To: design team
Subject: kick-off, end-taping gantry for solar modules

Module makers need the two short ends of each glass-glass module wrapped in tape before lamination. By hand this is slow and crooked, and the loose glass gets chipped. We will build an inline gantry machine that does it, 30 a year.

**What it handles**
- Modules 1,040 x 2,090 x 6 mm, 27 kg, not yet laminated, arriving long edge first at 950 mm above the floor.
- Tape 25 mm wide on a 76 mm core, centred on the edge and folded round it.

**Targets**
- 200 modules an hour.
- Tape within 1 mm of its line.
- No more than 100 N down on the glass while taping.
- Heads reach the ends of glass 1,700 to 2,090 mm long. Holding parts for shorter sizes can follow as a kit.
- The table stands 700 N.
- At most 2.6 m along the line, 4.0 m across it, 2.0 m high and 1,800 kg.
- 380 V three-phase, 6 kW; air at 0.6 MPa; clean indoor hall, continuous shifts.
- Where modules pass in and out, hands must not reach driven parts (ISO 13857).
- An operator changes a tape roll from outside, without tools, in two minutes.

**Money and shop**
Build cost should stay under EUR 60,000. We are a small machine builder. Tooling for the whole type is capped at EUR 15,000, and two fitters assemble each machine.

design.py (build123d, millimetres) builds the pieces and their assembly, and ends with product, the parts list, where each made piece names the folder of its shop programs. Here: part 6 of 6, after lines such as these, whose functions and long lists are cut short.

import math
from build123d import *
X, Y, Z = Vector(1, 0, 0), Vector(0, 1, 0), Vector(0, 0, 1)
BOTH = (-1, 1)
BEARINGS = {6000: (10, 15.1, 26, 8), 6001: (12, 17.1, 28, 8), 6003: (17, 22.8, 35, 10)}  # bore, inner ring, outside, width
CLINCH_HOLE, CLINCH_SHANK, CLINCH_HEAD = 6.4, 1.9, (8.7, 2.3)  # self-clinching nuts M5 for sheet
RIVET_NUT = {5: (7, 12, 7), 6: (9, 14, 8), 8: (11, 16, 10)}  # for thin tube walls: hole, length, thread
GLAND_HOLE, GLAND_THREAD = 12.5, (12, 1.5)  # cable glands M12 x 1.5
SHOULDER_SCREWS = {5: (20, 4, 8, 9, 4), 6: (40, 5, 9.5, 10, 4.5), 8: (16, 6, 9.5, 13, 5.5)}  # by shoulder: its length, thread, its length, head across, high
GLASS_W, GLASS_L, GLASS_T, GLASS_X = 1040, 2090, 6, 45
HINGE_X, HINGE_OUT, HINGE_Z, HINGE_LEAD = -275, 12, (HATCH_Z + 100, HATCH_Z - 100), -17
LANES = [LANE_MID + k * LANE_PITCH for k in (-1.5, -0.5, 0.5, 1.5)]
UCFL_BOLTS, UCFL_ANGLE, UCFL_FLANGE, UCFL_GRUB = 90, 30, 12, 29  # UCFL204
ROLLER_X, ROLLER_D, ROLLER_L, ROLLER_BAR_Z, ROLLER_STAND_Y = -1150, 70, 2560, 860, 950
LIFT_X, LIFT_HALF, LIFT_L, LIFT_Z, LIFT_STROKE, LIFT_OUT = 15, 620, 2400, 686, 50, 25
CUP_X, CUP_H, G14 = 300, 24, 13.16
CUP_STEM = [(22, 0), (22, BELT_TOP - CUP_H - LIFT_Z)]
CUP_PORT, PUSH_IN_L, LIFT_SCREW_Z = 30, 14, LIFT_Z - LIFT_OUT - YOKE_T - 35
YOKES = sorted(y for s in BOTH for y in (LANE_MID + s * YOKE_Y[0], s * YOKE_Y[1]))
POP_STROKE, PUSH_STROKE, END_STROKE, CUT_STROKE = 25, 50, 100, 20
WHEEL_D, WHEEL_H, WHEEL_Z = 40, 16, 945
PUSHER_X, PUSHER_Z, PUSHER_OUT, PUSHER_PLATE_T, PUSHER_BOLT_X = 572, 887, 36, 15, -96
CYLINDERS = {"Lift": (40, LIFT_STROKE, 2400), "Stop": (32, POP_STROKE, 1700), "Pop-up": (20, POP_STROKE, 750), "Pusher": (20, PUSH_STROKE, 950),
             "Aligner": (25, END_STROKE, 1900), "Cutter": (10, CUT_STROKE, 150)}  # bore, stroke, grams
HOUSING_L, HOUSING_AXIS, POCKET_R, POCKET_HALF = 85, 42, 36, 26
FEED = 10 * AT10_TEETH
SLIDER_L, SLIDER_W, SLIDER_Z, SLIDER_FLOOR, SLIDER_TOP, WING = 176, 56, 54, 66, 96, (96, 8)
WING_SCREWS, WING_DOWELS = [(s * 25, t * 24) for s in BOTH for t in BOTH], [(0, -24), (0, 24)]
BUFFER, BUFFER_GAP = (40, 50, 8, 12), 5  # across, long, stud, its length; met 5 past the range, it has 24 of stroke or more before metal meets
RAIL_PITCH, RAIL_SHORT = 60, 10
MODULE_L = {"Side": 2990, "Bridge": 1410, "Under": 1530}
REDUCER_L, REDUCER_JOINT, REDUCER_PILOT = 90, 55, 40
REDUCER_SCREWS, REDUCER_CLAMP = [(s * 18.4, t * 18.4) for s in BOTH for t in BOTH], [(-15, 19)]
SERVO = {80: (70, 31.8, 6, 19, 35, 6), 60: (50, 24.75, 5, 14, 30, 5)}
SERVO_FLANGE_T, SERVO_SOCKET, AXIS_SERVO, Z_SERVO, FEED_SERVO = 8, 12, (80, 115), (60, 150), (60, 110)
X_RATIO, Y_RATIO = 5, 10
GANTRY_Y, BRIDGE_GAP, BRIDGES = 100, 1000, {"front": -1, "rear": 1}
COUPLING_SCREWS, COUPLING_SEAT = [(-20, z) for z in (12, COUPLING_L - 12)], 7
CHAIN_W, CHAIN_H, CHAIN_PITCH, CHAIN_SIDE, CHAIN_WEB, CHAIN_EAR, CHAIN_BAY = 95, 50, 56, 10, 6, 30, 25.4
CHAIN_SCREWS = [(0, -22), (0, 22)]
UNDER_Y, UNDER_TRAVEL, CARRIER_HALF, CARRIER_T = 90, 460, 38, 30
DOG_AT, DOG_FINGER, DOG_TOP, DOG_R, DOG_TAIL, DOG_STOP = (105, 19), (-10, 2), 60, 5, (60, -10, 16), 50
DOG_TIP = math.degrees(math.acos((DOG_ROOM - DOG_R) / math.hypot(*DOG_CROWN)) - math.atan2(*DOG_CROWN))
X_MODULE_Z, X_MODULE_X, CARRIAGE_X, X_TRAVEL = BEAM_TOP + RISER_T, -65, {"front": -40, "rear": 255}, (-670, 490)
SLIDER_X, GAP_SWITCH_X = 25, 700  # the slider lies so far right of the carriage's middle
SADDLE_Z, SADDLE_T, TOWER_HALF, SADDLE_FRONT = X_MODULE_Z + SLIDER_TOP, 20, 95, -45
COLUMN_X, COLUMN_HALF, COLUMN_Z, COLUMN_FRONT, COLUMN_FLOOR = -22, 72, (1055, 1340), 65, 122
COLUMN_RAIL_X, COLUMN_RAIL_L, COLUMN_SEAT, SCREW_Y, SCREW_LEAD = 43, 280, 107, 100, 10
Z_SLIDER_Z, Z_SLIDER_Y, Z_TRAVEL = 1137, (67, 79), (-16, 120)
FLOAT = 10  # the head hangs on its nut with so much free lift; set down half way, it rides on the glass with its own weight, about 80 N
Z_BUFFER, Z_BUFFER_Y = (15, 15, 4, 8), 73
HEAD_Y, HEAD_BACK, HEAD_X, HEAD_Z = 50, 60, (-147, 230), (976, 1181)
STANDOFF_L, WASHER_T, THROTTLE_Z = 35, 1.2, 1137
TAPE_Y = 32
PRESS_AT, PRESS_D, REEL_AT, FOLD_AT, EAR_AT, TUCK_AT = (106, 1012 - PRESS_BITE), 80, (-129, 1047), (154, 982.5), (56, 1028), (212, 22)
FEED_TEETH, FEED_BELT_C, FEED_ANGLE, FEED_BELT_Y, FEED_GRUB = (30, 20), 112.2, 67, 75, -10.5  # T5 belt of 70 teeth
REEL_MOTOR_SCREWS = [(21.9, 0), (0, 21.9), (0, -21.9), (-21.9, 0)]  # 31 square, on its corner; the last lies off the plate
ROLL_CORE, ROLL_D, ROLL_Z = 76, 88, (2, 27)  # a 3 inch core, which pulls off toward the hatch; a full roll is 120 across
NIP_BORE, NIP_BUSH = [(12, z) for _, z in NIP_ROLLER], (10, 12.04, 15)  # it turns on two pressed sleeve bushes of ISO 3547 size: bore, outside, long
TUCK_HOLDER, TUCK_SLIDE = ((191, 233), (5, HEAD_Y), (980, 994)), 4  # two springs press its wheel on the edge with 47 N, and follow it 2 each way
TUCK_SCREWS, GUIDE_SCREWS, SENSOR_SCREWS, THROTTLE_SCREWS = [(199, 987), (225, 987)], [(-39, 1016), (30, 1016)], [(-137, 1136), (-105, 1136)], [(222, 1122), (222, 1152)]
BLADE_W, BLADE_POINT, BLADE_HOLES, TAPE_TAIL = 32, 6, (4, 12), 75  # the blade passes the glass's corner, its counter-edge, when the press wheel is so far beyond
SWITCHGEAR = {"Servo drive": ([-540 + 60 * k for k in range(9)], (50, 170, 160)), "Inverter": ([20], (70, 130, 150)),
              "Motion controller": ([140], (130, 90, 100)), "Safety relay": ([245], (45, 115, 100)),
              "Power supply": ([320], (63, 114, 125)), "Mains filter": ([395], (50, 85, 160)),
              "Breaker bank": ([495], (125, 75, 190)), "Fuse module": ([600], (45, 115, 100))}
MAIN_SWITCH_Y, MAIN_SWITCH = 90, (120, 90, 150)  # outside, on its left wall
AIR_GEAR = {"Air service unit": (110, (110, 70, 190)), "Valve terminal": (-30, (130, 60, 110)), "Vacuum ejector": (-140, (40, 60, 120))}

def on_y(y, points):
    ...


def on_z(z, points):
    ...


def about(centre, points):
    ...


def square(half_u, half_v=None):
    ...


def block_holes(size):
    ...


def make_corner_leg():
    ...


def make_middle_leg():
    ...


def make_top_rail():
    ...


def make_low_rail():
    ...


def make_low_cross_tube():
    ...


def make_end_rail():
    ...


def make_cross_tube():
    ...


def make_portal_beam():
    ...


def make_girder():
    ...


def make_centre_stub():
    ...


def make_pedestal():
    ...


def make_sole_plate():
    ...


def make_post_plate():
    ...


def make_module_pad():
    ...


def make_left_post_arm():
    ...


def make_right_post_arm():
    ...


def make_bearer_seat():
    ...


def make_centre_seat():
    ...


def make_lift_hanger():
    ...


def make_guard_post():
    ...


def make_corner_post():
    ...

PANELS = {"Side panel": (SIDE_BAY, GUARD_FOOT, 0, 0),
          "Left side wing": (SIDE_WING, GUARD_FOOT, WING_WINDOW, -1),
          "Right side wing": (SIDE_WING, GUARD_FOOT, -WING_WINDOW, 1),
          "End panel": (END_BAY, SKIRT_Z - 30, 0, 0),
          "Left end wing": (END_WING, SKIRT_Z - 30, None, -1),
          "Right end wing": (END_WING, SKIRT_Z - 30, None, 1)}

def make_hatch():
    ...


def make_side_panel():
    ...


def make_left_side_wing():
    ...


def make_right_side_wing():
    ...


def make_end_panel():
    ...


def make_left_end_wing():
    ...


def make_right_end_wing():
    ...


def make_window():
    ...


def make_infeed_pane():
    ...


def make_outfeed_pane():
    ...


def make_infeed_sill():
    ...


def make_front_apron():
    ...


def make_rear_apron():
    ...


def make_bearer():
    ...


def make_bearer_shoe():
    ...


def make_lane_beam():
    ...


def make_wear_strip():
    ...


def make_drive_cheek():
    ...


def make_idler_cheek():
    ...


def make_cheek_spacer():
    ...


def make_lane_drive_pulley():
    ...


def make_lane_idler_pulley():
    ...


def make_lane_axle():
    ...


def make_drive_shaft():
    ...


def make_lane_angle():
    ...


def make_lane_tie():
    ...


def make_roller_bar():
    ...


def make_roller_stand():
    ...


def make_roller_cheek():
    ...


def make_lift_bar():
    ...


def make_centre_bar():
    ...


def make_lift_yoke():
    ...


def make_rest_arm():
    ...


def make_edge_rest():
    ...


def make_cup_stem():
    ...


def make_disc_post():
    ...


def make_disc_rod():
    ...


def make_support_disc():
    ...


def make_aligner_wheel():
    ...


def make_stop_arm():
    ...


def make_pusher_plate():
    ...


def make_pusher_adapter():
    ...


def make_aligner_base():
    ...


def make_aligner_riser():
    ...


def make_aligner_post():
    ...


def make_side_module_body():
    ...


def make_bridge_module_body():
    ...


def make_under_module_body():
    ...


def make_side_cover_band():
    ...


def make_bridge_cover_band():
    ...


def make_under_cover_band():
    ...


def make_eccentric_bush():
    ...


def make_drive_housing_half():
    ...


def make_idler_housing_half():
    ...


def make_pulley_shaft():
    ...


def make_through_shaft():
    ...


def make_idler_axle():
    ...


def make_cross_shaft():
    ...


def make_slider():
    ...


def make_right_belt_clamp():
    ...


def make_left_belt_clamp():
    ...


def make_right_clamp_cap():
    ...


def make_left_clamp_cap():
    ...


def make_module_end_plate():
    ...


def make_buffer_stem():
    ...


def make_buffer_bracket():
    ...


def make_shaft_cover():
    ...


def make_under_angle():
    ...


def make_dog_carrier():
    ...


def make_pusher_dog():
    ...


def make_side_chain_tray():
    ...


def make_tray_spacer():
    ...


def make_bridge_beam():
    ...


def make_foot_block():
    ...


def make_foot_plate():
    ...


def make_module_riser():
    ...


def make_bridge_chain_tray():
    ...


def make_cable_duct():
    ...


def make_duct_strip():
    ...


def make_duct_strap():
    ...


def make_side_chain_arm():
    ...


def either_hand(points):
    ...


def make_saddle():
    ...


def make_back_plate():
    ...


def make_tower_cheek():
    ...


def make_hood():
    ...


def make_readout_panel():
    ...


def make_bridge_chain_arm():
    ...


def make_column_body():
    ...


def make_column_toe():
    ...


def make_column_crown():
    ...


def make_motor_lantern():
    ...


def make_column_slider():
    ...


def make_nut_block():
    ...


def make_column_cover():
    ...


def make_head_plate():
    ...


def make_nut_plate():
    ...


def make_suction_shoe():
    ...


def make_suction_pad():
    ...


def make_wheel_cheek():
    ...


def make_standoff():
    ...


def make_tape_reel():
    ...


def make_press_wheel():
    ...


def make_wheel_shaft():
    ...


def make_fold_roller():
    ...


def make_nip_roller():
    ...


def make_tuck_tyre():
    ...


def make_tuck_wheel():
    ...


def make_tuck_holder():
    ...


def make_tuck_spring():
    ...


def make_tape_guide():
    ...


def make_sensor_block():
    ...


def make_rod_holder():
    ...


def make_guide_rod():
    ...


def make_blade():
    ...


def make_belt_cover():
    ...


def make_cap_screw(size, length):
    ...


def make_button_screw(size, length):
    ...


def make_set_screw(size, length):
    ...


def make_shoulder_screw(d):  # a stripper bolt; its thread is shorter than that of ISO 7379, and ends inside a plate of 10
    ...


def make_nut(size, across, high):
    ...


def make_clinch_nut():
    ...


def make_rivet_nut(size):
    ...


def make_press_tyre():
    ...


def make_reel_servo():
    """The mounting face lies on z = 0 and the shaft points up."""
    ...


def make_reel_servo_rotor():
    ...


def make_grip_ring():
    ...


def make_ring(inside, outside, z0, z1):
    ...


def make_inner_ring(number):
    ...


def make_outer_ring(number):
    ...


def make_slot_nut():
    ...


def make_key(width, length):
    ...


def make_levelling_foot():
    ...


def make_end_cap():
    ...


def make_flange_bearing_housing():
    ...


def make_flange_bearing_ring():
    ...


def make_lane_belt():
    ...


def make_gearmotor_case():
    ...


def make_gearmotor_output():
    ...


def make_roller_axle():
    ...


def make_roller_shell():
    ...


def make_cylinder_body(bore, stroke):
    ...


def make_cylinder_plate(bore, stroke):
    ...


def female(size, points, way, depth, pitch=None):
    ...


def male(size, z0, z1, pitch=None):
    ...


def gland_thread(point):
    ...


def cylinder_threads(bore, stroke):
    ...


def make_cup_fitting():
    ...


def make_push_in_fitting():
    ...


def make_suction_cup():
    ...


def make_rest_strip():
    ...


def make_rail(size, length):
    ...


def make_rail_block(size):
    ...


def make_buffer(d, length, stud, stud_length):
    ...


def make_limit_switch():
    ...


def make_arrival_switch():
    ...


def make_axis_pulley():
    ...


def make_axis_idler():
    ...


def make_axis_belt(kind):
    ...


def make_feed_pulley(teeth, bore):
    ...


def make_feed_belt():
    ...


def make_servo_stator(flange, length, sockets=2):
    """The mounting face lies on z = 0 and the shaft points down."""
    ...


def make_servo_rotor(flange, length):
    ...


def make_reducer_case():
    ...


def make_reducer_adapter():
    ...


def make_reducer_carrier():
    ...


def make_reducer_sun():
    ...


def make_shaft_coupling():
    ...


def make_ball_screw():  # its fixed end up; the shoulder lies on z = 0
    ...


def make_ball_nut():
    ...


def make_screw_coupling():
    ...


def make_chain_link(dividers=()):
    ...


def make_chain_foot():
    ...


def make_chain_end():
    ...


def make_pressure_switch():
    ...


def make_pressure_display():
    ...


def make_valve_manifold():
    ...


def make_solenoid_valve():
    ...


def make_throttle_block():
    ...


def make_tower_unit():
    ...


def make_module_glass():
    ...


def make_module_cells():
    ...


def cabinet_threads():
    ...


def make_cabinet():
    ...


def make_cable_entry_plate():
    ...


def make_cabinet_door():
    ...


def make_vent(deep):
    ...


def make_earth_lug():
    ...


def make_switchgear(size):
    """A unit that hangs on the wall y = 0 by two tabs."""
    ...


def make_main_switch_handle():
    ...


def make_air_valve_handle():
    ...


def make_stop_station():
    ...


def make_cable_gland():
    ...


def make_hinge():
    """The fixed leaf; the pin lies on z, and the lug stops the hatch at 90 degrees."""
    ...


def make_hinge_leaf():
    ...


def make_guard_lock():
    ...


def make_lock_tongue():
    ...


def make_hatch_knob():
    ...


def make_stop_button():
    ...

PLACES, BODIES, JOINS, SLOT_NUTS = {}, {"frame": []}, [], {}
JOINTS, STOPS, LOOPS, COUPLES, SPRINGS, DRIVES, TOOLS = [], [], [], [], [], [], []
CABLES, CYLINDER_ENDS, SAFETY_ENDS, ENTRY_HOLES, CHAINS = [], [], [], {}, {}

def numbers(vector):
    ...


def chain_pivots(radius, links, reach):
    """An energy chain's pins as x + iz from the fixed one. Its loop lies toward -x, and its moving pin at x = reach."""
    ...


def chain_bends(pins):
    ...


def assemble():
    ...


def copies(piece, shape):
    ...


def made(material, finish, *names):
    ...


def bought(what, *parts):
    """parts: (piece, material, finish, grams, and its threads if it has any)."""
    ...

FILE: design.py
def list_pieces():
    pieces = {
        **made("mild steel S235", "white paint", "Corner leg", "Middle leg", "Top rail", "Low rail", "Low cross tube", "End rail", "Cross tube", "Portal beam", "Girder",
               "Centre stub", "Pedestal", "Sole plate", "Post plate", "Module pad", "Left post arm", "Right post arm", "Bearer seat", "Centre seat", "Lift hanger"),
        **made("mild steel S235", "#e9b208 paint", "Guard post", "Corner post"),
        **made("steel DC01", "#e9b208 paint", *PANELS, "Hatch", "Front apron", "Rear apron", "Shaft cover"),
        **made("steel DC01", "white paint", "Side chain tray", "Bridge chain tray", "Hood", "Readout panel"),
        **made("steel DC01", "#ece8dc paint", "Belt cover"),
        **made("stainless steel 304", "stainless steel", "Lane tie", "Side cover band", "Bridge cover band", "Under cover band", "Duct strip", "Nut plate"),
        **made("stainless steel 303", "stainless steel", "Disc rod", "Guide rod", "Standoff", "Wheel shaft", "Eccentric bush"),
        **made("spring steel", "bright steel", "Tuck spring"),
        **made("PC", "clear", "Window", "Infeed pane", "Outfeed pane"),
        **made("aluminium 6063-T6", "aluminium", "Bearer", "Lane beam", "Roller bar", "Lift bar", "Centre bar", "Bridge beam", "Side module body", "Bridge module body",
               "Under module body", "Column body", "Cable duct", "Tray spacer", "Infeed sill"),
        **made("aluminium 5052-H32", "aluminium", "Lane angle", "Disc post", "Under angle", "Side chain arm", "Column cover"),
        **made("aluminium 6061-T6", "aluminium", "Bearer shoe", "Drive cheek", "Idler cheek", "Cheek spacer", "Lane drive pulley", "Lane idler pulley", "Roller stand",
               "Roller cheek", "Lift yoke", "Cup stem", "Stop arm", "Pusher plate", "Pusher adapter", "Aligner base", "Aligner post", "Drive housing half",
               "Idler housing half", "Slider", "Foot block", "Foot plate", "Module riser", "Duct strap", "Saddle", "Back plate",
               "Tower cheek", "Bridge chain arm", "Column toe", "Column crown", "Motor lantern", "Column slider", "Nut block", "Head plate", "Tuck holder",
               "Tape guide", "Sensor block", "Rod holder", "Tape reel", "Rest arm", "Edge rest", "Aligner riser", "Dog carrier", "Module end plate", "Buffer stem",
               "Buffer bracket", "Left belt clamp", "Right belt clamp", "Left clamp cap", "Right clamp cap"),
        **made("steel C45", "bright steel", "Drive shaft", "Lane axle", "Pulley shaft", "Through shaft", "Idler axle", "Cross shaft"),
        **made("brass C360", "brass", "Press wheel", "Wheel cheek"),
        **made("acetal (POM)", "white plastic", "Aligner wheel", "Pusher dog", "Tuck wheel"),
        **made("phenolic laminate", "#6b4a2b plastic", "Suction shoe"),
        **made("foam", "black rubber", "Suction pad"),  # EPDM with closed cells
        **made("acetal (POM)", "black plastic", "Support disc", "Fold roller"),
        **made("PTFE", "white plastic", "Nip roller"),
        **made("TPU", "black rubber", "Tuck tyre"),  # from rod, 85 Shore A
        **made("HDPE", "white plastic", "Wear strip"),
        **made("tool steel O1", "ground steel", "Blade"),

        **{name: {"bought": f"{dict(Cap='ISO4762', Button='ISO7380', Set='ISO4026')[name.split()[0]]} {name.split()[2]}", "finish": "zinc steel"} for name in PLACES if " screw M" in name},
        **{f"Bearing {number} {ring} ring": {"bought": f"BEARING {number}"} for number in BEARINGS for ring in ("inner", "outer")},
        "Dowel pin 5x16": {"bought": "ISO2338 5x16"}, "Dowel pin 6x20": {"bought": "ISO2338 6x20"}, "Foot lock nut": {"bought": "ISO4032 M20"}, "Washer M10": {"bought": "ISO7089 M10"},
        **bought("self-locking bearing nut M12 x 1 with nylon ring, 21 x 7.6", ("Screw lock nut", "steel", "zinc steel", 13, female(12, [(0, 0, 0)], Z, 7.6, 1))),
        **bought("dry-running polymer sleeve bush 10 x 12 x 15 for an H7 seat, 0.34 MPa m/s", ("Nip bush", "acetal (POM)", "#d9cf8a plastic", 0.8)),
        **bought("O-ring 71 x 2.5, NBR", ("Grip ring", "rubber", "black rubber", 1.4)),
        **bought("push-in fitting M5 for 4 mm hose", ("Push-in fitting", "brass", "nickel", 6, male(5, 0, -4.5))),
        **bought("cable gland M12 x 1.5 with strain relief", ("Cable gland", "PA6", "black plastic", 3, male(GLAND_THREAD[0], 0, -8, GLAND_THREAD[1]))),
        **bought("ring lug M6 for a 6 mm2 earth wire", ("Earth lug", "copper", "nickel", 5)),
        **bought("mushroom knob 32, stud M5", ("Hatch knob", "PA6", "black plastic", 14, male(5, 0, -6))),
        **bought("hinge with safety switch, 2 NC contacts, 24 V, rear entry", ("Safety hinge", "PA6-GF30", "black plastic", 80, gland_thread((HINGE_LEAD, HINGE_OUT, 0))),
                 ("Safety hinge leaf", "PA6-GF30", "black plastic", 37)),
        **bought("torque hinge with detents at 0 and 90 degrees, 5 N m", ("Detent hinge", "PA6-GF30", "black plastic", 80), ("Detent hinge leaf", "PA6-GF30", "black plastic", 37)),
        **bought("safety switch with guard locking 24 V, 1300 N, locked by its spring, with tongue", ("Guard lock", "PA6-GF30", "#c0281e plastic", 420), ("Lock tongue", "stainless steel", "stainless steel", 27)),
        **bought("filter fan 24 V 5 W, 50 m3/h, for a cut-out of 92", ("Filter fan", "ABS", "light grey plastic", 250)),
        **bought("outlet filter for a cut-out of 92", ("Outlet filter", "ABS", "light grey plastic", 90)),
        **bought("self-clinching nut M5, knurled insert for sheet from 2 mm", ("Clinch nut", "steel", "zinc steel", 0.9, female(5, [(0, 0, -CLINCH_SHANK)], Z, CLINCH_SHANK + CLINCH_HEAD[1]))),
        **bought("large washer ISO 7093, M5", ("Large washer", "mild steel", "zinc steel", 1.5)),
        **bought("T-slot nut for profile, slot 8, M8, steel, with a sprung ball that keeps it where it is set", ("Slot nut", "mild steel", "zinc steel", 12.6, female(8, [(0, 0, 1.2)], -Z, 7.6))),
        **bought("round-ended key 6 x 6 x 32 to DIN 6885", ("Key 6x32", "steel C45", "bright steel", 8.7)),
        **bought("round-ended key 6 x 6 x 18 to DIN 6885", ("Key 6x18", "steel C45", "bright steel", 4.7)),
        **bought("round-ended key 5 x 5 x 20 to DIN 6885", ("Key 5x20", "steel C45", "bright steel", 3.7)),
        **bought("levelling foot M20 x 100, base 100, 1500 kg", ("Levelling foot", "steel", "zinc steel", 1000, male(20, 32, 132))),
        **bought("end cap for profile 80 x 80", ("End cap", "PA6", "black plastic", 30)),
        **bought("two-bolt flange ball bearing UCFL204 for a 20 mm shaft, 12.8 kN", ("Flange bearing housing", "cast iron", "#1d3330 paint", 388),
                 ("Flange bearing ring", "bearing steel 100Cr6", "bright steel", 72, female(6, [(0, 14.1, UCFL_GRUB)], -Y, 4.1))),
        **bought("timing belt T10, 32 wide, 4060 long, polyamide fabric on its back (friction 0.3), pin joint", ("Lane belt", "rubber", "#1f8577 rubber", 600)),
        **bought("geared motor 380 V 0.4 kW, 20:1, 35 N m, hollow shaft 20, with encoder", ("Conveyor gearmotor", "aluminium", "grey paint", 9500),
                 ("Conveyor gearmotor output", "steel", "bright steel", 760)),
        **bought("rubber-lagged conveyor roller 70 x 2540 with ball bearings", ("Outfeed roller", "steel", "black rubber", 11000),
                 ("Outfeed roller axle", "steel", "zinc steel", 6300, [t for s in BOTH for t in female(8, [(0, 0, s * ROLLER_L / 2)], Z * -s, 16)])),
        **bought("vacuum suction cup 60 mm, flat with cleats, silicone, G1/4 male, 95 N", ("Cup fitting", "brass", "nickel", 23, male(G14, 0, -9.5)), ("Suction cup", "silicone", "black rubber", 10)),
        **bought("profile rail and carriage 20, standard, cut to length, 17.8 kN", ("Rail block 20", "bearing steel", "ground steel", 300, female(5, on_z(30, block_holes(20)), -Z, 6)),
                 *((f"{kind} rail", "bearing steel", "ground steel", round(2.21 * (length - RAIL_SHORT))) for kind, length in MODULE_L.items())),
        **bought("profile rail and carriage 15, standard, 280 long, 11.4 kN", ("Column rail", "bearing steel", "ground steel", 400),
                 ("Rail block 15", "bearing steel", "ground steel", 180, female(4, on_z(28, block_holes(15)), -Z, 5))),
        **bought("rubber buffer 40 x 50, stud M8, 3 kN at 20 mm", ("Buffer", "rubber", "black rubber", 95, male(8, 0, -BUFFER[3]))),
        **bought("rubber buffer 15 x 15, stud M4", ("Z buffer", "rubber", "black rubber", 5, male(4, 0, -Z_BUFFER[3]))),
        **bought("self-adhesive rubber strip 20 x 3, EPDM, 70 Shore A, cut to 1020", ("Rest strip", "rubber EPDM", "black rubber", 75)),
        **bought("inductive limit switch 24 V, PNP, 4 mm on steel, with M8 plug", ("Limit switch", "PA6", "black plastic", 15)),
        **bought("photoelectric switch 24 V, PNP, on its bracket, with M8 plug", ("Arrival switch", "PA6", "black plastic", 25)),
        **bought("photoelectric distance switch 24 V, PNP, set to 420 mm, on its bracket, with M8 plug", ("Bridge gap switch", "PA6", "black plastic", 25)),
        **bought("timing pulley AT10, 20 teeth, 16 mm belt, bore 20, keyway", ("Axis pulley", "aluminium", "aluminium", 150)),
        **bought("toothed idler AT10, 20 teeth, 16 mm belt, with two sealed ball bearings, bore 20", ("Axis idler", "aluminium", "aluminium", 150), ("Axis idler hub", "bearing steel", "bright steel", 35)),
        **bought("AC servo motor 750 W, 2.39 N m, 3000 rpm, 80 flange, 17-bit absolute encoder", ("Axis servo", "steel", "black paint", 1800), ("Axis servo rotor", "steel", "bright steel", 800)),
        **bought("AC servo motor 400 W, 1.27 N m, 3000 rpm, 60 flange, brake 1.3 N m, 17-bit absolute encoder", ("Z servo", "steel", "black paint", 1200), ("Z servo rotor", "steel", "bright steel", 600)),
        **bought("AC servo motor 200 W, 0.64 N m, 3000 rpm, 60 flange, 17-bit absolute encoder", ("Feed servo", "steel", "black paint", 700), ("Feed servo rotor", "steel", "bright steel", 350)),
        **bought("servo motor 24 V 60 W with encoder, driver and bus port built in, 0.19 N m, 42 flange", ("Reel servo", "steel", "black paint", 430, female(3, on_z(0, REEL_MOTOR_SCREWS), -Z, 6)),
                 ("Reel servo rotor", "steel", "bright steel", 150)),
        **bought("backlash-free jaw coupling 55 x 78, 60 N m, clamp hubs, bores 16 with keyway and 25", ("Shaft coupling", "aluminium", "aluminium", 400, female(6, on_y(-1, COUPLING_SCREWS), -Y, 15))),
        **bought("ball screw and nut 16 x 10, thread 285 long, 10.8 kN", ("Ball screw", "bearing steel", "bright steel", 460, male(12, 22, 36, 1)), ("Ball nut", "bearing steel", "grey steel", 241)),
        **bought("disc coupling 30 x 40, bores 10 and 14 with keyway, 6 N m", ("Screw coupling", "aluminium", "aluminium", 62, female(5, [(-15, 0, 8)], X, 10))),
        **bought("timing pulley T5, 20 teeth, 10 mm belt, bore 14, keyway", ("Feed motor pulley", "aluminium", "aluminium", 30, female(4, [(-13, 0, FEED_GRUB)], X, 6))),
        **bought("timing pulley T5, 30 teeth, 10 mm belt, bore 10", ("Feed wheel pulley", "aluminium", "aluminium", 68, female(4, [(-11, 0, FEED_GRUB)], X, 6))),
        **bought("timing belt T5, 10 wide, endless, 350 long, 70 teeth", ("Feed belt", "rubber", "black rubber", 7)),
        **bought("NBR roller cover 74 x 80 x 28, 50 Shore A, bonded to its core, ground and perforated", ("Press tyre", "rubber NBR", "#8a7f4e rubber", 24)),
        **bought("roll of edge tape, 25 wide, core 76", ("Tape roll", "PET", "white plastic", 50)),
        **bought("optical fibre head, barrel M6", ("Tape end sensor", "brass", "nickel", 5, male(6, -5, 15))),
        **bought("fibre-optic amplifier 24 V, PNP", ("Fibre amplifier", "ABS", "black plastic", 30)),
        **bought("vacuum ejector, nozzle 0.7, with silencer, for 4 mm hose", ("Head ejector", "PA6", "black plastic", 30)),
        **bought("twin one-way flow control valve for 4 mm hose", ("Throttle block", "PA6", "white plastic", 110, female(4, [(0, HEAD_Y, z - THROTTLE_Z) for _, z in THROTTLE_SCREWS], -Y, 12)),
                 ("Throttle knob", "PA6", "#d8201a plastic", 3)),
        **bought("energy chain 35 x 75, pitch 56, with end brackets, their steel thread inserts and strain relief", ("Chain link", "PA6", "black plastic", 75), ("Chain link with dividers", "PA6", "black plastic", 77),
                 ("Chain foot", "PA6", "black plastic", 50), ("Chain end", "PA6", "black plastic", 60, female(6, on_z(CHAIN_H / 2 + CHAIN_WEB, CHAIN_SCREWS), -Z, 8))),
        **bought("digital pressure switch 24 V, panel type 31 x 31", ("Pressure switch", "ABS", "light grey plastic", 38), ("Pressure display", "PC", "#c81e1e plastic", 0.3)),
        **bought("manifold with three solenoid valves 5/2, 24 V DC, and a field bus node", ("Valve manifold", "aluminium", "aluminium", 130), ("Solenoid valve", "aluminium", "#8f8a90 plastic", 60)),
        **bought("solar module, 144 half cells, glass-glass", ("Module glass", "glass", "#c9cbd0 plastic", 26000), ("Module cells", "silicon", "#3b3f66 plastic", 900)),
        **bought("steel control cabinet 1300 x 400 x 380 with door", ("Cabinet", "steel", "light grey paint", 42000, cabinet_threads()), ("Cabinet door", "steel", "light grey paint", 7800)),
        **bought("servo drive 220 V, 750 W, 5 A, 15 A peak, safe torque off, braking resistor, brake output", ("Servo drive", "ABS", "dark grey plastic", 1500)),
        **bought("frequency inverter 380 V, 0.4 kW, safe torque off", ("Inverter", "ABS", "dark grey plastic", 1200)),
        **bought("motion controller 24 V with field bus and 48 inputs and outputs", ("Motion controller", "ABS", "dark grey plastic", 800)),
        **bought("two-channel safety relay 24 V with instant and delayed contacts", ("Safety relay", "ABS", "yellow plastic", 350)),
        **bought("power supply 24 V 10 A, enclosed", ("Power supply", "aluminium", "aluminium", 1000)),
        **bought("mains filter 380 V 16 A", ("Mains filter", "steel", "zinc steel", 1100)),
        **bought("bank of circuit breakers 380 V on a busbar: nine of 6 A for the servo drives, 4 A for the inverter, 4 A for the power supply", ("Breaker bank", "PA6", "light grey plastic", 1700)),
        **bought("electronic fuse module 24 V, eight channels of 1 to 4 A", ("Fuse module", "ABS", "light grey plastic", 200)),
        **bought("cable entry plate 1200 x 80 with gasket and strain-relieving membrane grommets, IP65", ("Cable entry plate", "PA6", "light grey plastic", 540)),
        **bought("enclosed main switch with circuit breaker 380 V 16 A, side handle and cable glands", ("Main switch", "ABS", "light grey plastic", 950), ("Main switch handle", "ABS", "red plastic", 40)),
        **bought("air service unit G1/2: lockable valve, filter-regulator, soft-start and dump valve 24 V", ("Air service unit", "aluminium", "grey paint", 1900), ("Air valve handle", "ABS", "red plastic", 40)),
        **bought("valve terminal, twelve solenoid valves 5/2, 24 V DC, with bus node, 24 inputs and check valves for the lift", ("Valve terminal", "aluminium", "aluminium", 1300)),
        **bought("vacuum ejector with valve, check valve and vacuum switch 24 V", ("Vacuum ejector", "aluminium", "aluminium", 450)),
        **bought("emergency stop button in a box with rear entry, 2 NC contacts, 24 V", ("Emergency stop station", "ABS", "yellow plastic", 150, gland_thread((0, 0, 0))), ("Emergency stop button", "ABS", "red plastic", 25)),
    }
    for size, (across, length, thread) in RIVET_NUT.items():
        pieces |= bought(f"blind rivet nut M{size}, knurled insert with a flush head, for walls of 3 to 5", (f"Rivet nut M{size}", "steel", "zinc steel", round(across * length / 40, 1), female(size, [(0, 0, -length)], Z, thread)))
    for kind, length in MODULE_L.items():
        pieces |= bought(f"timing belt AT10, 16 wide, {2 * length + 4 * HOUSING_AXIS + FEED} long", (f"{kind} belt", "rubber", "white rubber", round(0.2 * length)))
    for ratio in (X_RATIO, Y_RATIO):
        name = f"Reducer {ratio} to 1"
        pieces |= bought(f"planetary reducer {ratio}:1, size 80, 80 N m, hollow output 16 with clamping ring", (name, "steel", "black paint", 1200, female(5, on_z(0, REDUCER_SCREWS), Z, 10)),
                         (name + " adapter", "aluminium", "aluminium", 430, female(6, on_z(REDUCER_L, square(SERVO[80][1])), -Z, 14)),
                         (name + " carrier", "steel", "bright steel", 500, female(6, on_y(-1, REDUCER_CLAMP), -Y, 15)), (name + " sun", "steel", "bright steel", 210))
    for name, (bore, stroke, grams) in CYLINDERS.items():
        pieces |= bought(f"guided air cylinder {bore} x {stroke} with two position switches", (f"{name} cylinder", "aluminium", "aluminium", round(0.55 * grams)),
                         (f"{name} cylinder rod", "steel", "nickel", round(0.45 * grams), cylinder_threads(bore, stroke)))
    for d, (length, size, thread, head, high) in SHOULDER_SCREWS.items():
        grams = round(0.006 * (d * d * length + size * size * thread + head * head * high))
        pieces |= bought(f"socket shoulder screw, shoulder {d} x {length}, thread M{size} x {thread}, class 12.9", (f"Shoulder screw {d}", "steel", "black steel", grams, male(size, 0, -thread)))
    for name in ("Module glass", "Module cells", "Tape roll"):  # the work and its tape
        pieces[name]["prop"] = True
    return pieces


def cup_flow():
    x, y, top = GLASS_X + CUP_X, YOKES[0], LIFT_Z + CUP_STEM[1][1]
    return {"of": "air", "bar": 0.6, "in": [x, y, top + 10], "out": [x + CUP_STEM[0][0] / 2 + PUSH_IN_L - 2, y, top - CUP_PORT], "bore": 2}


def dowel_fits():
    """The blind dowel holes of the sliders and their loads are placed closely on the mill. Column and head are set plumb, then reamed through with their plates."""
    holes = {"Slider": on_z(SLIDER_TOP - 4, WING_DOWELS), "Dog carrier": on_z(4, WING_DOWELS), "Foot block": [(v, u, 4) for u, v in WING_DOWELS],
             "Saddle": on_z(SADDLE_Z + 4, either_hand(about((SLIDER_X, 0), WING_DOWELS)))}
    return {**{piece: {"features": [{"at": numbers(p), "d": 5, "size": "H7" if piece == "Slider" else "H8", "position": 0.015} for p in points]} for piece, points in holes.items()},
            "together": [["Back plate", "Saddle"], ["Back plate", "Column body"], ["Head plate", "Column slider"]]}

def chain_pose(axis, travel):
    """The hinges of an axis's energy chain at that travel."""
    radius, reach, links = CHAINS[axis]
    drawn, rolled = (chain_bends(chain_pivots(radius, len(links), reach + (-v if axis == "rear Y" else v))) for v in (0, travel))
    return {link.body: round(b - a, 4) for link, a, b in zip(links, drawn, rolled) if "chain" in link.body}


def with_chains(phases):
    """Cuts each phase that moves a chain into short steps, in which the chain rolls along."""
    pose, show = {}, []
    for seconds, goal in phases:
        count = round(12 * seconds) if CHAINS.keys() & goal else 1
        for k in range(count):
            share = (1 - math.cos(math.pi * (k + 1) / count)) / 2
            move = {joint: round(pose.get(joint, 0) * (1 - share) + value * share, 3) for joint, value in goal.items()}
            for axis in sorted(CHAINS.keys() & goal):
                move |= chain_pose(axis, move[axis])
            show.append({"move": move, "seconds": round(seconds / count, 3), "steady": count > 1})
        pose |= goal
    return show


def taping_cycle():
    """The module is squared and lifted; each head then tapes one of its ends from right to left, cuts at the corner and winds the tape's end back."""
    edge = {f"{name} Y": end * (GLASS_L / 2 + TAPE_Y - BRIDGE_GAP / 2) - GANTRY_Y for name, end in BRIDGES.items()}
    up, start = LIFT_STROKE - LIFT_OUT, GLASS_X + GLASS_W / 2 - COLUMN_X - PRESS_AT[0]
    touch, squared = up + Z_TRAVEL[0], DOG_AT[0] + DOG_FINGER[0] - GLASS_W / 2

    def both(axis, value):
        return {f"{name} {axis}": value - (CARRIAGE_X[name] if axis == "X" else 0) for name in BRIDGES}

    def fed(length):
        return {**both("tape wheel", -round(math.degrees(2 * length / PRESS_D))), **both("reel", round(math.degrees(2 * length / ROLL_D)))}

    def laid(length):
        return {**both("X", start - length), **fed(length)}

    return with_chains([
        (0.7, {**both("Z", 110), "conveyor": -180, "right pusher riser": POP_STROKE, "squaring X": -UNDER_TRAVEL}),
        (0.1, {"pusher dog": round(DOG_TIP, 4)}),
        (1, {**both("aligner", END_STROKE), "right pusher": PUSHER_X - (GLASS_W + WHEEL_D) / 2, "squaring X": squared}),
        (1.3, {**both("aligner", 0), **both("stop", -POP_STROKE), "right pusher": 0, "squaring X": -UNDER_TRAVEL, "lift": up, **edge, **both("X", start - 75)}),
        (0.5, both("Z", touch + 4)),
        (0.2, both("X", start)),
        (0.05, both("Z", touch)),
        (0.05, {**both("Z", touch - FLOAT / 2), **both("float", FLOAT / 2)}),
        (0.25, {**laid(TUCK_AT[0] - PRESS_AT[0]), **both("tuck slide", TUCK_SLIDE / 2)}),
        (1.5, laid(GLASS_W)),
        (0.05, {**both("Z", touch), **both("float", 0)}),
        (0.2, laid(GLASS_W + TAPE_TAIL)),
        (0.2, both("cutter", CUT_STROKE)),
        (0.2, {**both("cutter", 0), **fed(GLASS_W)}),
        (0.1, both("X", X_TRAVEL[0])),
        (0.1, {**both("tuck slide", 0), **{f"{name} Y": edge[f"{name} Y"] + 30 * end for name, end in BRIDGES.items()}}),
        (0.2, both("X", X_TRAVEL[0] + 75)),
        (0.5, both("Z", 110))])


if __name__ == "__main__":
    order = assemble()
    assembly = Compound(children=[
        *copies("Corner leg", make_corner_leg()),  # Corner leg
        *copies("Middle leg", make_middle_leg()),  # Middle leg
        *copies("Top rail", make_top_rail()),  # Top rail
        *copies("Low rail", make_low_rail()),  # Low rail
        *copies("Low cross tube", make_low_cross_tube()),  # Low cross tube
        *copies("End rail", make_end_rail()),  # End rail
        *copies("Cross tube", make_cross_tube()),  # Cross tube
        *copies("Portal beam", make_portal_beam()),  # Portal beam
        *copies("Girder", make_girder()),  # Girder
        *copies("Centre stub", make_centre_stub()),  # Centre stub
        *copies("Pedestal", make_pedestal()),  # Pedestal
        *copies("Sole plate", make_sole_plate()),  # Sole plate
        *copies("Post plate", make_post_plate()),  # Post plate
        *copies("Module pad", make_module_pad()),  # Module pad
        *copies("Left post arm", make_left_post_arm()),  # Left post arm
        *copies("Right post arm", make_right_post_arm()),  # Right post arm
        *copies("Bearer seat", make_bearer_seat()),  # Bearer seat
        *copies("Centre seat", make_centre_seat()),  # Centre seat
        *copies("Lift hanger", make_lift_hanger()),  # Lift hanger
        *copies("Guard post", make_guard_post()),  # Guard post
        *copies("Corner post", make_corner_post()),  # Corner post
        *copies("Side panel", make_side_panel()),  # Side panel
        *copies("Left side wing", make_left_side_wing()),  # Left side wing
        *copies("Right side wing", make_right_side_wing()),  # Right side wing
        *copies("End panel", make_end_panel()),  # End panel
        *copies("Left end wing", make_left_end_wing()),  # Left end wing
        *copies("Right end wing", make_right_end_wing()),  # Right end wing
        *copies("Hatch", make_hatch()),  # Hatch
        *copies("Front apron", make_front_apron()),  # Front apron
        *copies("Rear apron", make_rear_apron()),  # Rear apron
        *copies("Shaft cover", make_shaft_cover()),  # Shaft cover
        *copies("Side chain tray", make_side_chain_tray()),  # Side chain tray
        *copies("Bridge chain tray", make_bridge_chain_tray()),  # Bridge chain tray
        *copies("Hood", make_hood()),  # Hood
        *copies("Readout panel", make_readout_panel()),  # Readout panel
        *copies("Belt cover", make_belt_cover()),  # Belt cover
        *copies("Lane tie", make_lane_tie()),  # Lane tie
        *copies("Side cover band", make_side_cover_band()),  # Side cover band
        *copies("Bridge cover band", make_bridge_cover_band()),  # Bridge cover band
        *copies("Under cover band", make_under_cover_band()),  # Under cover band
        *copies("Disc rod", make_disc_rod()),  # Disc rod
        *copies("Guide rod", make_guide_rod()),  # Guide rod
        *copies("Standoff", make_standoff()),  # Standoff
        *copies("Wheel shaft", make_wheel_shaft()),  # Wheel shaft
        *copies("Window", make_window()),  # Window
        *copies("Infeed pane", make_infeed_pane()),  # Infeed pane
        *copies("Outfeed pane", make_outfeed_pane()),  # Outfeed pane
        *copies("Infeed sill", make_infeed_sill()),  # Infeed sill
        *copies("Bearer", make_bearer()),  # Bearer
        *copies("Lane beam", make_lane_beam()),  # Lane beam
        *copies("Roller bar", make_roller_bar()),  # Roller bar
        *copies("Lift bar", make_lift_bar()),  # Lift bar
        *copies("Centre bar", make_centre_bar()),  # Centre bar
        *copies("Bridge beam", make_bridge_beam()),  # Bridge beam
        *copies("Side module body", make_side_module_body()),  # Side module body
        *copies("Bridge module body", make_bridge_module_body()),  # Bridge module body
        *copies("Under module body", make_under_module_body()),  # Under module body
        *copies("Column body", make_column_body()),  # Column body
        *copies("Cable duct", make_cable_duct()),  # Cable duct
        *copies("Duct strip", make_duct_strip()),  # Duct strip
        *copies("Tray spacer", make_tray_spacer()),  # Tray spacer
        *copies("Lane angle", make_lane_angle()),  # Lane angle
        *copies("Disc post", make_disc_post()),  # Disc post
        *copies("Under angle", make_under_angle()),  # Under angle
        *copies("Side chain arm", make_side_chain_arm()),  # Side chain arm
        *copies("Column cover", make_column_cover()),  # Column cover
        *copies("Bearer shoe", make_bearer_shoe()),  # Bearer shoe
        *copies("Drive cheek", make_drive_cheek()),  # Drive cheek
        *copies("Idler cheek", make_idler_cheek()),  # Idler cheek
        *copies("Cheek spacer", make_cheek_spacer()),  # Cheek spacer
        *copies("Lane drive pulley", make_lane_drive_pulley()),  # Lane drive pulley
        *copies("Lane idler pulley", make_lane_idler_pulley()),  # Lane idler pulley
        *copies("Roller stand", make_roller_stand()),  # Roller stand
        *copies("Roller cheek", make_roller_cheek()),  # Roller cheek
        *copies("Lift yoke", make_lift_yoke()),  # Lift yoke
        *copies("Rest arm", make_rest_arm()),  # Rest arm
        *copies("Edge rest", make_edge_rest()),  # Edge rest
        *copies("Cup stem", make_cup_stem()),  # Cup stem
        *copies("Stop arm", make_stop_arm()),  # Stop arm
        *copies("Pusher plate", make_pusher_plate()),  # Pusher plate
        *copies("Pusher adapter", make_pusher_adapter()),  # Pusher adapter
        *copies("Aligner base", make_aligner_base()),  # Aligner base
        *copies("Aligner riser", make_aligner_riser()),  # Aligner riser
        *copies("Aligner post", make_aligner_post()),  # Aligner post
        *copies("Drive housing half", make_drive_housing_half()),  # Drive housing half
        *copies("Idler housing half", make_idler_housing_half()),  # Idler housing half
        *copies("Slider", make_slider()),  # Slider
        *copies("Left belt clamp", make_left_belt_clamp()),  # Left belt clamp
        *copies("Right belt clamp", make_right_belt_clamp()),  # Right belt clamp
        *copies("Left clamp cap", make_left_clamp_cap()),  # Left clamp cap
        *copies("Right clamp cap", make_right_clamp_cap()),  # Right clamp cap
        *copies("Eccentric bush", make_eccentric_bush()),  # Eccentric bush
        *copies("Module end plate", make_module_end_plate()),  # Module end plate
        *copies("Buffer stem", make_buffer_stem()),  # Buffer stem
        *copies("Buffer bracket", make_buffer_bracket()),  # Buffer bracket
        *copies("Dog carrier", make_dog_carrier()),  # Dog carrier
        *copies("Pusher dog", make_pusher_dog()),  # Pusher dog
        *copies("Foot block", make_foot_block()),  # Foot block
        *copies("Foot plate", make_foot_plate()),  # Foot plate
        *copies("Module riser", make_module_riser()),  # Module riser
        *copies("Duct strap", make_duct_strap()),  # Duct strap
        *copies("Saddle", make_saddle()),  # Saddle
        *copies("Back plate", make_back_plate()),  # Back plate
        *copies("Tower cheek", make_tower_cheek()),  # Tower cheek
        *copies("Bridge chain arm", make_bridge_chain_arm()),  # Bridge chain arm
        *copies("Column toe", make_column_toe()),  # Column toe
        *copies("Column crown", make_column_crown()),  # Column crown
        *copies("Motor lantern", make_motor_lantern()),  # Motor lantern
        *copies("Column slider", make_column_slider()),  # Column slider
        *copies("Nut block", make_nut_block()),  # Nut block
        *copies("Head plate", make_head_plate()),  # Head plate
        *copies("Tuck holder", make_tuck_holder()),  # Tuck holder
        *copies("Tuck spring", make_tuck_spring()),  # Tuck spring
        *copies("Nut plate", make_nut_plate()),  # Nut plate
        *copies("Suction shoe", make_suction_shoe()),  # Suction shoe
        *copies("Suction pad", make_suction_pad()),  # Suction pad
        *copies("Tape guide", make_tape_guide()),  # Tape guide
        *copies("Sensor block", make_sensor_block()),  # Sensor block
        *copies("Rod holder", make_rod_holder()),  # Rod holder
        *copies("Drive shaft", make_drive_shaft()),  # Drive shaft
        *copies("Lane axle", make_lane_axle()),  # Lane axle
        *copies("Pulley shaft", make_pulley_shaft()),  # Pulley shaft
        *copies("Through shaft", make_through_shaft()),  # Through shaft
        *copies("Idler axle", make_idler_axle()),  # Idler axle
        *copies("Cross shaft", make_cross_shaft()),  # Cross shaft
        *copies("Press wheel", make_press_wheel()),  # Press wheel
        *copies("Wheel cheek", make_wheel_cheek()),  # Wheel cheek
        *copies("Aligner wheel", make_aligner_wheel()),  # Aligner wheel
        *copies("Tape reel", make_tape_reel()),  # Tape reel
        *copies("Tuck wheel", make_tuck_wheel()),  # Tuck wheel
        *copies("Support disc", make_support_disc()),  # Support disc
        *copies("Fold roller", make_fold_roller()),  # Fold roller
        *copies("Nip roller", make_nip_roller()),  # Nip roller
        *copies("Tuck tyre", make_tuck_tyre()),  # Tuck tyre
        *copies("Wear strip", make_wear_strip()),  # Wear strip
        *copies("Blade", make_blade()),  # Blade
        *copies("Bearing 6000 inner ring", make_inner_ring(6000)),  # Bearing 6000 inner ring
        *copies("Bearing 6000 outer ring", make_outer_ring(6000)),  # Bearing 6000 outer ring
        *copies("Bearing 6001 inner ring", make_inner_ring(6001)),  # Bearing 6001 inner ring
        *copies("Bearing 6001 outer ring", make_outer_ring(6001)),  # Bearing 6001 outer ring
        *copies("Bearing 6003 inner ring", make_inner_ring(6003)),  # Bearing 6003 inner ring
        *copies("Bearing 6003 outer ring", make_outer_ring(6003)),  # Bearing 6003 outer ring
        *copies("Dowel pin 5x16", make_ring(0, 5, 0, 16)),  # Dowel pin 5x16
        *copies("Dowel pin 6x20", make_ring(0, 6, 0, 20)),  # Dowel pin 6x20
        *copies("Foot lock nut", make_nut(20, 30, 18)),  # Foot lock nut
        *copies("Washer M10", make_ring(10.5, 20, 0, 2)),  # Washer M10
        *copies("Screw lock nut", make_ring(12, 21, 0, 7.6)),  # Screw lock nut
        *copies("Nip bush", make_ring(*NIP_BUSH[:2], 0, NIP_BUSH[2])),  # Nip bush
        *copies("Grip ring", make_grip_ring()),  # Grip ring
        *copies("Push-in fitting", make_push_in_fitting()),  # Push-in fitting
        *copies("Cable gland", make_cable_gland()),  # Cable gland
        *copies("Earth lug", make_earth_lug()),  # Earth lug
        *copies("Hatch knob", make_hatch_knob()),  # Hatch knob
        *copies("Safety hinge", make_hinge()),  # Safety hinge
        *copies("Safety hinge leaf", make_hinge_leaf()),  # Safety hinge leaf
        *copies("Detent hinge", make_hinge()),  # Detent hinge
        *copies("Detent hinge leaf", make_hinge_leaf()),  # Detent hinge leaf
        *copies("Guard lock", make_guard_lock()),  # Guard lock
        *copies("Lock tongue", make_lock_tongue()),  # Lock tongue
        *copies("Filter fan", make_vent(55)),  # Filter fan
        *copies("Outlet filter", make_vent(16)),  # Outlet filter
        *copies("Clinch nut", make_clinch_nut()),  # Clinch nut
        *copies("Large washer", make_ring(5.3, 15, 0, WASHER_T)),  # Large washer
        *copies("Shoulder screw 5", make_shoulder_screw(5)),  # Shoulder screw 5
        *copies("Shoulder screw 6", make_shoulder_screw(6)),  # Shoulder screw 6
        *copies("Shoulder screw 8", make_shoulder_screw(8)),  # Shoulder screw 8
        *copies("Slot nut", make_slot_nut()),  # Slot nut
        *copies("Key 6x32", make_key(6, 32)),  # Key 6x32
        *copies("Key 6x18", make_key(6, 18)),  # Key 6x18
        *copies("Key 5x20", make_key(5, 20)),  # Key 5x20
        *copies("Levelling foot", make_levelling_foot()),  # Levelling foot
        *copies("End cap", make_end_cap()),  # End cap
        *copies("Flange bearing housing", make_flange_bearing_housing()),  # Flange bearing housing
        *copies("Flange bearing ring", make_flange_bearing_ring()),  # Flange bearing ring
        *copies("Lane belt", make_lane_belt()),  # Lane belt
        *copies("Conveyor gearmotor", make_gearmotor_case()),  # Conveyor gearmotor
        *copies("Conveyor gearmotor output", make_gearmotor_output()),  # Conveyor gearmotor output
        *copies("Outfeed roller", make_roller_shell()),  # Outfeed roller
        *copies("Outfeed roller axle", make_roller_axle()),  # Outfeed roller axle
        *copies("Cup fitting", make_cup_fitting()),  # Cup fitting
        *copies("Suction cup", make_suction_cup()),  # Suction cup
        *copies("Rest strip", make_rest_strip()),  # Rest strip
        *copies("Rail block 20", make_rail_block(20)),  # Rail block 20
        *copies("Side rail", make_rail(20, MODULE_L["Side"] - RAIL_SHORT)),  # Side rail
        *copies("Bridge rail", make_rail(20, MODULE_L["Bridge"] - RAIL_SHORT)),  # Bridge rail
        *copies("Under rail", make_rail(20, MODULE_L["Under"] - RAIL_SHORT)),  # Under rail
        *copies("Column rail", make_rail(15, COLUMN_RAIL_L)),  # Column rail
        *copies("Rail block 15", make_rail_block(15)),  # Rail block 15
        *copies("Buffer", make_buffer(*BUFFER)),  # Buffer
        *copies("Z buffer", make_buffer(*Z_BUFFER)),  # Z buffer
        *copies("Limit switch", make_limit_switch()),  # Limit switch
        *copies("Arrival switch", make_arrival_switch()),  # Arrival switch
        *copies("Bridge gap switch", make_arrival_switch()),  # Bridge gap switch
        *copies("Axis pulley", make_axis_pulley()),  # Axis pulley
        *copies("Axis idler", make_axis_idler()),  # Axis idler
        *copies("Axis idler hub", make_ring(20, 26, -10.5, 10.5)),  # Axis idler hub
        *copies("Axis servo", make_servo_stator(*AXIS_SERVO)),  # Axis servo
        *copies("Axis servo rotor", make_servo_rotor(*AXIS_SERVO)),  # Axis servo rotor
        *copies("Z servo", make_servo_stator(*Z_SERVO, 3)),  # Z servo
        *copies("Z servo rotor", make_servo_rotor(*Z_SERVO)),  # Z servo rotor
        *copies("Feed servo", make_servo_stator(*FEED_SERVO)),  # Feed servo
        *copies("Feed servo rotor", make_servo_rotor(*FEED_SERVO)),  # Feed servo rotor
        *copies("Reel servo", make_reel_servo()),  # Reel servo
        *copies("Reel servo rotor", make_reel_servo_rotor()),  # Reel servo rotor
        *copies("Shaft coupling", make_shaft_coupling()),  # Shaft coupling
        *copies("Ball screw", make_ball_screw()),  # Ball screw
        *copies("Ball nut", make_ball_nut()),  # Ball nut
        *copies("Screw coupling", make_screw_coupling()),  # Screw coupling
        *copies("Feed motor pulley", make_feed_pulley(FEED_TEETH[1], 14)),  # Feed motor pulley
        *copies("Feed wheel pulley", make_feed_pulley(FEED_TEETH[0], 10)),  # Feed wheel pulley
        *copies("Feed belt", make_feed_belt()),  # Feed belt
        *copies("Press tyre", make_press_tyre()),  # Press tyre
        *copies("Tape roll", make_ring(ROLL_CORE, ROLL_D, *ROLL_Z)),  # Tape roll
        *copies("Tape end sensor", make_ring(0, 6, -5, 15)),  # Tape end sensor
        *copies("Fibre amplifier", make_tower_unit()),  # Fibre amplifier
        *copies("Head ejector", make_tower_unit()),  # Head ejector
        *copies("Throttle block", make_throttle_block()),  # Throttle block
        *copies("Throttle knob", make_ring(0, 19, 0, 8)),  # Throttle knob
        *copies("Chain link", make_chain_link()),  # Chain link
        *copies("Chain link with dividers", make_chain_link(BOTH)),  # Chain link with dividers
        *copies("Chain foot", make_chain_foot()),  # Chain foot
        *copies("Chain end", make_chain_end()),  # Chain end
        *copies("Pressure switch", make_pressure_switch()),  # Pressure switch
        *copies("Pressure display", make_pressure_display()),  # Pressure display
        *copies("Valve manifold", make_valve_manifold()),  # Valve manifold
        *copies("Solenoid valve", make_solenoid_valve()),  # Solenoid valve
        *copies("Module glass", make_module_glass()),  # Module glass
        *copies("Module cells", make_module_cells()),  # Module cells
        *copies("Cabinet", make_cabinet()),  # Cabinet
        *copies("Cabinet door", make_cabinet_door()),  # Cabinet door
        *copies("Cable entry plate", make_cable_entry_plate()),  # Cable entry plate
        *copies("Servo drive", make_switchgear(SWITCHGEAR["Servo drive"][1])),  # Servo drive
        *copies("Inverter", make_switchgear(SWITCHGEAR["Inverter"][1])),  # Inverter
        *copies("Motion controller", make_switchgear(SWITCHGEAR["Motion controller"][1])),  # Motion controller
        *copies("Safety relay", make_switchgear(SWITCHGEAR["Safety relay"][1])),  # Safety relay
        *copies("Power supply", make_switchgear(SWITCHGEAR["Power supply"][1])),  # Power supply
        *copies("Mains filter", make_switchgear(SWITCHGEAR["Mains filter"][1])),  # Mains filter
        *copies("Breaker bank", make_switchgear(SWITCHGEAR["Breaker bank"][1])),  # Breaker bank
        *copies("Fuse module", make_switchgear(SWITCHGEAR["Fuse module"][1])),  # Fuse module
        *copies("Main switch", make_switchgear(MAIN_SWITCH)),  # Main switch
        *copies("Main switch handle", make_main_switch_handle()),  # Main switch handle
        *copies("Air service unit", make_switchgear(AIR_GEAR["Air service unit"][1])),  # Air service unit
        *copies("Air valve handle", make_air_valve_handle()),  # Air valve handle
        *copies("Valve terminal", make_switchgear(AIR_GEAR["Valve terminal"][1])),  # Valve terminal
        *copies("Vacuum ejector", make_switchgear(AIR_GEAR["Vacuum ejector"][1])),  # Vacuum ejector
        *copies("Emergency stop station", make_stop_station()),  # Emergency stop station
        *copies("Emergency stop button", make_stop_button()),  # Emergency stop button
        *copies("Rivet nut M5", make_rivet_nut(5)),  # Rivet nut M5
        *copies("Rivet nut M6", make_rivet_nut(6)),  # Rivet nut M6
        *copies("Rivet nut M8", make_rivet_nut(8)),  # Rivet nut M8
        *copies("Side belt", make_axis_belt("Side")),  # Side belt
        *copies("Bridge belt", make_axis_belt("Bridge")),  # Bridge belt
        *copies("Under belt", make_axis_belt("Under")),  # Under belt
        *copies("Reducer 5 to 1", make_reducer_case()),  # Reducer 5 to 1
        *copies("Reducer 5 to 1 adapter", make_reducer_adapter()),  # Reducer 5 to 1 adapter
        *copies("Reducer 5 to 1 carrier", make_reducer_carrier()),  # Reducer 5 to 1 carrier
        *copies("Reducer 5 to 1 sun", make_reducer_sun()),  # Reducer 5 to 1 sun
        *copies("Reducer 10 to 1", make_reducer_case()),  # Reducer 10 to 1
        *copies("Reducer 10 to 1 adapter", make_reducer_adapter()),  # Reducer 10 to 1 adapter
        *copies("Reducer 10 to 1 carrier", make_reducer_carrier()),  # Reducer 10 to 1 carrier
        *copies("Reducer 10 to 1 sun", make_reducer_sun()),  # Reducer 10 to 1 sun
        *copies("Lift cylinder", make_cylinder_body(*CYLINDERS["Lift"][:2])),  # Lift cylinder
        *copies("Lift cylinder rod", make_cylinder_plate(*CYLINDERS["Lift"][:2])),  # Lift cylinder rod
        *copies("Stop cylinder", make_cylinder_body(*CYLINDERS["Stop"][:2])),  # Stop cylinder
        *copies("Stop cylinder rod", make_cylinder_plate(*CYLINDERS["Stop"][:2])),  # Stop cylinder rod
        *copies("Pop-up cylinder", make_cylinder_body(*CYLINDERS["Pop-up"][:2])),  # Pop-up cylinder
        *copies("Pop-up cylinder rod", make_cylinder_plate(*CYLINDERS["Pop-up"][:2])),  # Pop-up cylinder rod
        *copies("Pusher cylinder", make_cylinder_body(*CYLINDERS["Pusher"][:2])),  # Pusher cylinder
        *copies("Pusher cylinder rod", make_cylinder_plate(*CYLINDERS["Pusher"][:2])),  # Pusher cylinder rod
        *copies("Aligner cylinder", make_cylinder_body(*CYLINDERS["Aligner"][:2])),  # Aligner cylinder
        *copies("Aligner cylinder rod", make_cylinder_plate(*CYLINDERS["Aligner"][:2])),  # Aligner cylinder rod
        *copies("Cutter cylinder", make_cylinder_body(*CYLINDERS["Cutter"][:2])),  # Cutter cylinder
        *copies("Cutter cylinder rod", make_cylinder_plate(*CYLINDERS["Cutter"][:2])),  # Cutter cylinder rod
        *copies("Button screw M4x6", make_button_screw(4, 6)),  # Button screw M4x6
        *copies("Button screw M4x8", make_button_screw(4, 8)),  # Button screw M4x8
        *copies("Button screw M4x10", make_button_screw(4, 10)),  # Button screw M4x10
        *copies("Button screw M4x20", make_button_screw(4, 20)),  # Button screw M4x20
        *copies("Button screw M5x10", make_button_screw(5, 10)),  # Button screw M5x10
        *copies("Button screw M5x12", make_button_screw(5, 12)),  # Button screw M5x12
        *copies("Button screw M6x12", make_button_screw(6, 12)),  # Button screw M6x12
        *copies("Button screw M6x16", make_button_screw(6, 16)),  # Button screw M6x16
        *copies("Button screw M6x20", make_button_screw(6, 20)),  # Button screw M6x20
        *copies("Cap screw M3x8", make_cap_screw(3, 8)),  # Cap screw M3x8
        *copies("Cap screw M3x14", make_cap_screw(3, 14)),  # Cap screw M3x14
        *copies("Cap screw M3x30", make_cap_screw(3, 30)),  # Cap screw M3x30
        *copies("Cap screw M4x12", make_cap_screw(4, 12)),  # Cap screw M4x12
        *copies("Cap screw M4x16", make_cap_screw(4, 16)),  # Cap screw M4x16
        *copies("Cap screw M4x20", make_cap_screw(4, 20)),  # Cap screw M4x20
        *copies("Cap screw M4x25", make_cap_screw(4, 25)),  # Cap screw M4x25
        *copies("Cap screw M4x30", make_cap_screw(4, 30)),  # Cap screw M4x30
        *copies("Cap screw M5x12", make_cap_screw(5, 12)),  # Cap screw M5x12
        *copies("Cap screw M5x16", make_cap_screw(5, 16)),  # Cap screw M5x16
        *copies("Cap screw M5x20", make_cap_screw(5, 20)),  # Cap screw M5x20
        *copies("Cap screw M5x25", make_cap_screw(5, 25)),  # Cap screw M5x25
        *copies("Cap screw M5x35", make_cap_screw(5, 35)),  # Cap screw M5x35
        *copies("Cap screw M5x40", make_cap_screw(5, 40)),  # Cap screw M5x40
        *copies("Cap screw M5x45", make_cap_screw(5, 45)),  # Cap screw M5x45
        *copies("Cap screw M5x55", make_cap_screw(5, 55)),  # Cap screw M5x55
        *copies("Cap screw M5x70", make_cap_screw(5, 70)),  # Cap screw M5x70
        *copies("Cap screw M5x80", make_cap_screw(5, 80)),  # Cap screw M5x80
        *copies("Cap screw M5x100", make_cap_screw(5, 100)),  # Cap screw M5x100
        *copies("Cap screw M5x110", make_cap_screw(5, 110)),  # Cap screw M5x110
        *copies("Cap screw M6x12", make_cap_screw(6, 12)),  # Cap screw M6x12
        *copies("Cap screw M6x16", make_cap_screw(6, 16)),  # Cap screw M6x16
        *copies("Cap screw M6x20", make_cap_screw(6, 20)),  # Cap screw M6x20
        *copies("Cap screw M6x25", make_cap_screw(6, 25)),  # Cap screw M6x25
        *copies("Cap screw M6x30", make_cap_screw(6, 30)),  # Cap screw M6x30
        *copies("Cap screw M6x45", make_cap_screw(6, 45)),  # Cap screw M6x45
        *copies("Cap screw M6x55", make_cap_screw(6, 55)),  # Cap screw M6x55
        *copies("Cap screw M6x60", make_cap_screw(6, 60)),  # Cap screw M6x60
        *copies("Cap screw M8x12", make_cap_screw(8, 12)),  # Cap screw M8x12
        *copies("Cap screw M8x14", make_cap_screw(8, 14)),  # Cap screw M8x14
        *copies("Cap screw M8x16", make_cap_screw(8, 16)),  # Cap screw M8x16
        *copies("Cap screw M8x20", make_cap_screw(8, 20)),  # Cap screw M8x20
        *copies("Cap screw M8x25", make_cap_screw(8, 25)),  # Cap screw M8x25
        *copies("Cap screw M8x30", make_cap_screw(8, 30)),  # Cap screw M8x30
        *copies("Cap screw M8x35", make_cap_screw(8, 35)),  # Cap screw M8x35
        *copies("Cap screw M8x65", make_cap_screw(8, 65)),  # Cap screw M8x65
        *copies("Cap screw M10x25", make_cap_screw(10, 25)),  # Cap screw M10x25
        *copies("Cap screw M10x110", make_cap_screw(10, 110)),  # Cap screw M10x110
        *copies("Set screw M4x5", make_set_screw(4, 5)),  # Set screw M4x5
        *copies("Set screw M4x6", make_set_screw(4, 6)),  # Set screw M4x6
        *copies("Set screw M4x16", make_set_screw(4, 16)),  # Set screw M4x16
        *copies("Set screw M5x10", make_set_screw(5, 10)),  # Set screw M5x10
        *copies("Set screw M6x5", make_set_screw(6, 5)),  # Set screw M6x5
        *copies("Set screw M6x12", make_set_screw(6, 12)),  # Set screw M6x12
        *copies("Set screw M8x20", make_set_screw(8, 20)),  # Set screw M8x20
        *copies("Set screw M8x40", make_set_screw(8, 40)),  # Set screw M8x40
    ])

    product = {
        "name": "Twin-bridge gantry robot that tapes solar modules",
        "yearly": 30,
        "pieces": list_pieces(),
        "bodies": BODIES,
        # Keys, dowels and the ball screw's journals are tight by their tolerance classes, and are drawn at nominal size
        # Set screws and all screws on the bridges, carriages and heads get medium thread locker.
        "joins": JOINS,
        "joints": JOINTS,
        "stops": STOPS,
        "loops": LOOPS,
        "couples": COUPLES,
        "springs": SPRINGS,
        "drives": DRIVES,
        "tools": TOOLS,
        # Rails: 380 V three-phase, 16 A, from the hall through main switch and filter to the breaker bank. From there a 1.5 mm2 lead and a breaker each: the inverter (4 A),
        # and at 220 V, shared among the phases, nine servo drives (6 A) and the power supply (4 A). 24 V, 10 A, from the power supply through the fuse module to controller,
        # safety relay, guard locks, brakes, valves, reel servos, fan and sensors. Air at 0.6 MPa from the service unit.
        # Y, X and squaring servos (5 A, 15 A peak): a drive each, a 4 x 1.5 power lead and an encoder lead; those of X run through the side chain.
        # Z servos (8 A peak) and feed servos (5 A peak): a drive each, the same two leads through both chains. Z brakes (0.3 A): the drive's brake output, a 2 x 0.5 lead.
        # Conveyor gearmotor (1.2 A): the inverter, a power lead and an encoder lead. Limit, bridge gap and arrival switches: inputs of the controller.
        # Carriage valves, reel servo (1.5 A at its low speed), fibre amplifier, pressure, cutter and Z limit switches: the manifold's bus node, by one 24 V bus lead
        # through both chains. Two valves work the cutter, the third the head's ejector. Lift, stop, pusher and aligner cylinders with their switches: the valve terminal; cups: its ejector.
        # Four stop buttons, both hatch switches and both guard locks: the safety relay. It has the drives brake at once (0.05 s and 25 mm from 1 m/s), and 0.5 s later takes
        # their torque off, cuts the 24 V of the reel servos, opens the dump valve and frees the locks (stop category 1). Start and reset come from the line's panel, by its bus.
        # Earth: from the filter to the cabinet's stud, and from there to its door and the base; the motors by their leads.
        "cables": CABLES,
        "order": order,
        "tolerances": dowel_fits(),
        "show": taping_cycle(),
        "carries": [{"on": [f"Wear strip-{k + 1}" for k in range(len(LANES))], "newtons": 700}],
        # The flow is the way through one of the eight cups; its 0.6 bar are below the room's pressure
        "spec": {"grams": 1500000, "volts": 380, "watts": 6000, "flows": [cup_flow()]},
    }
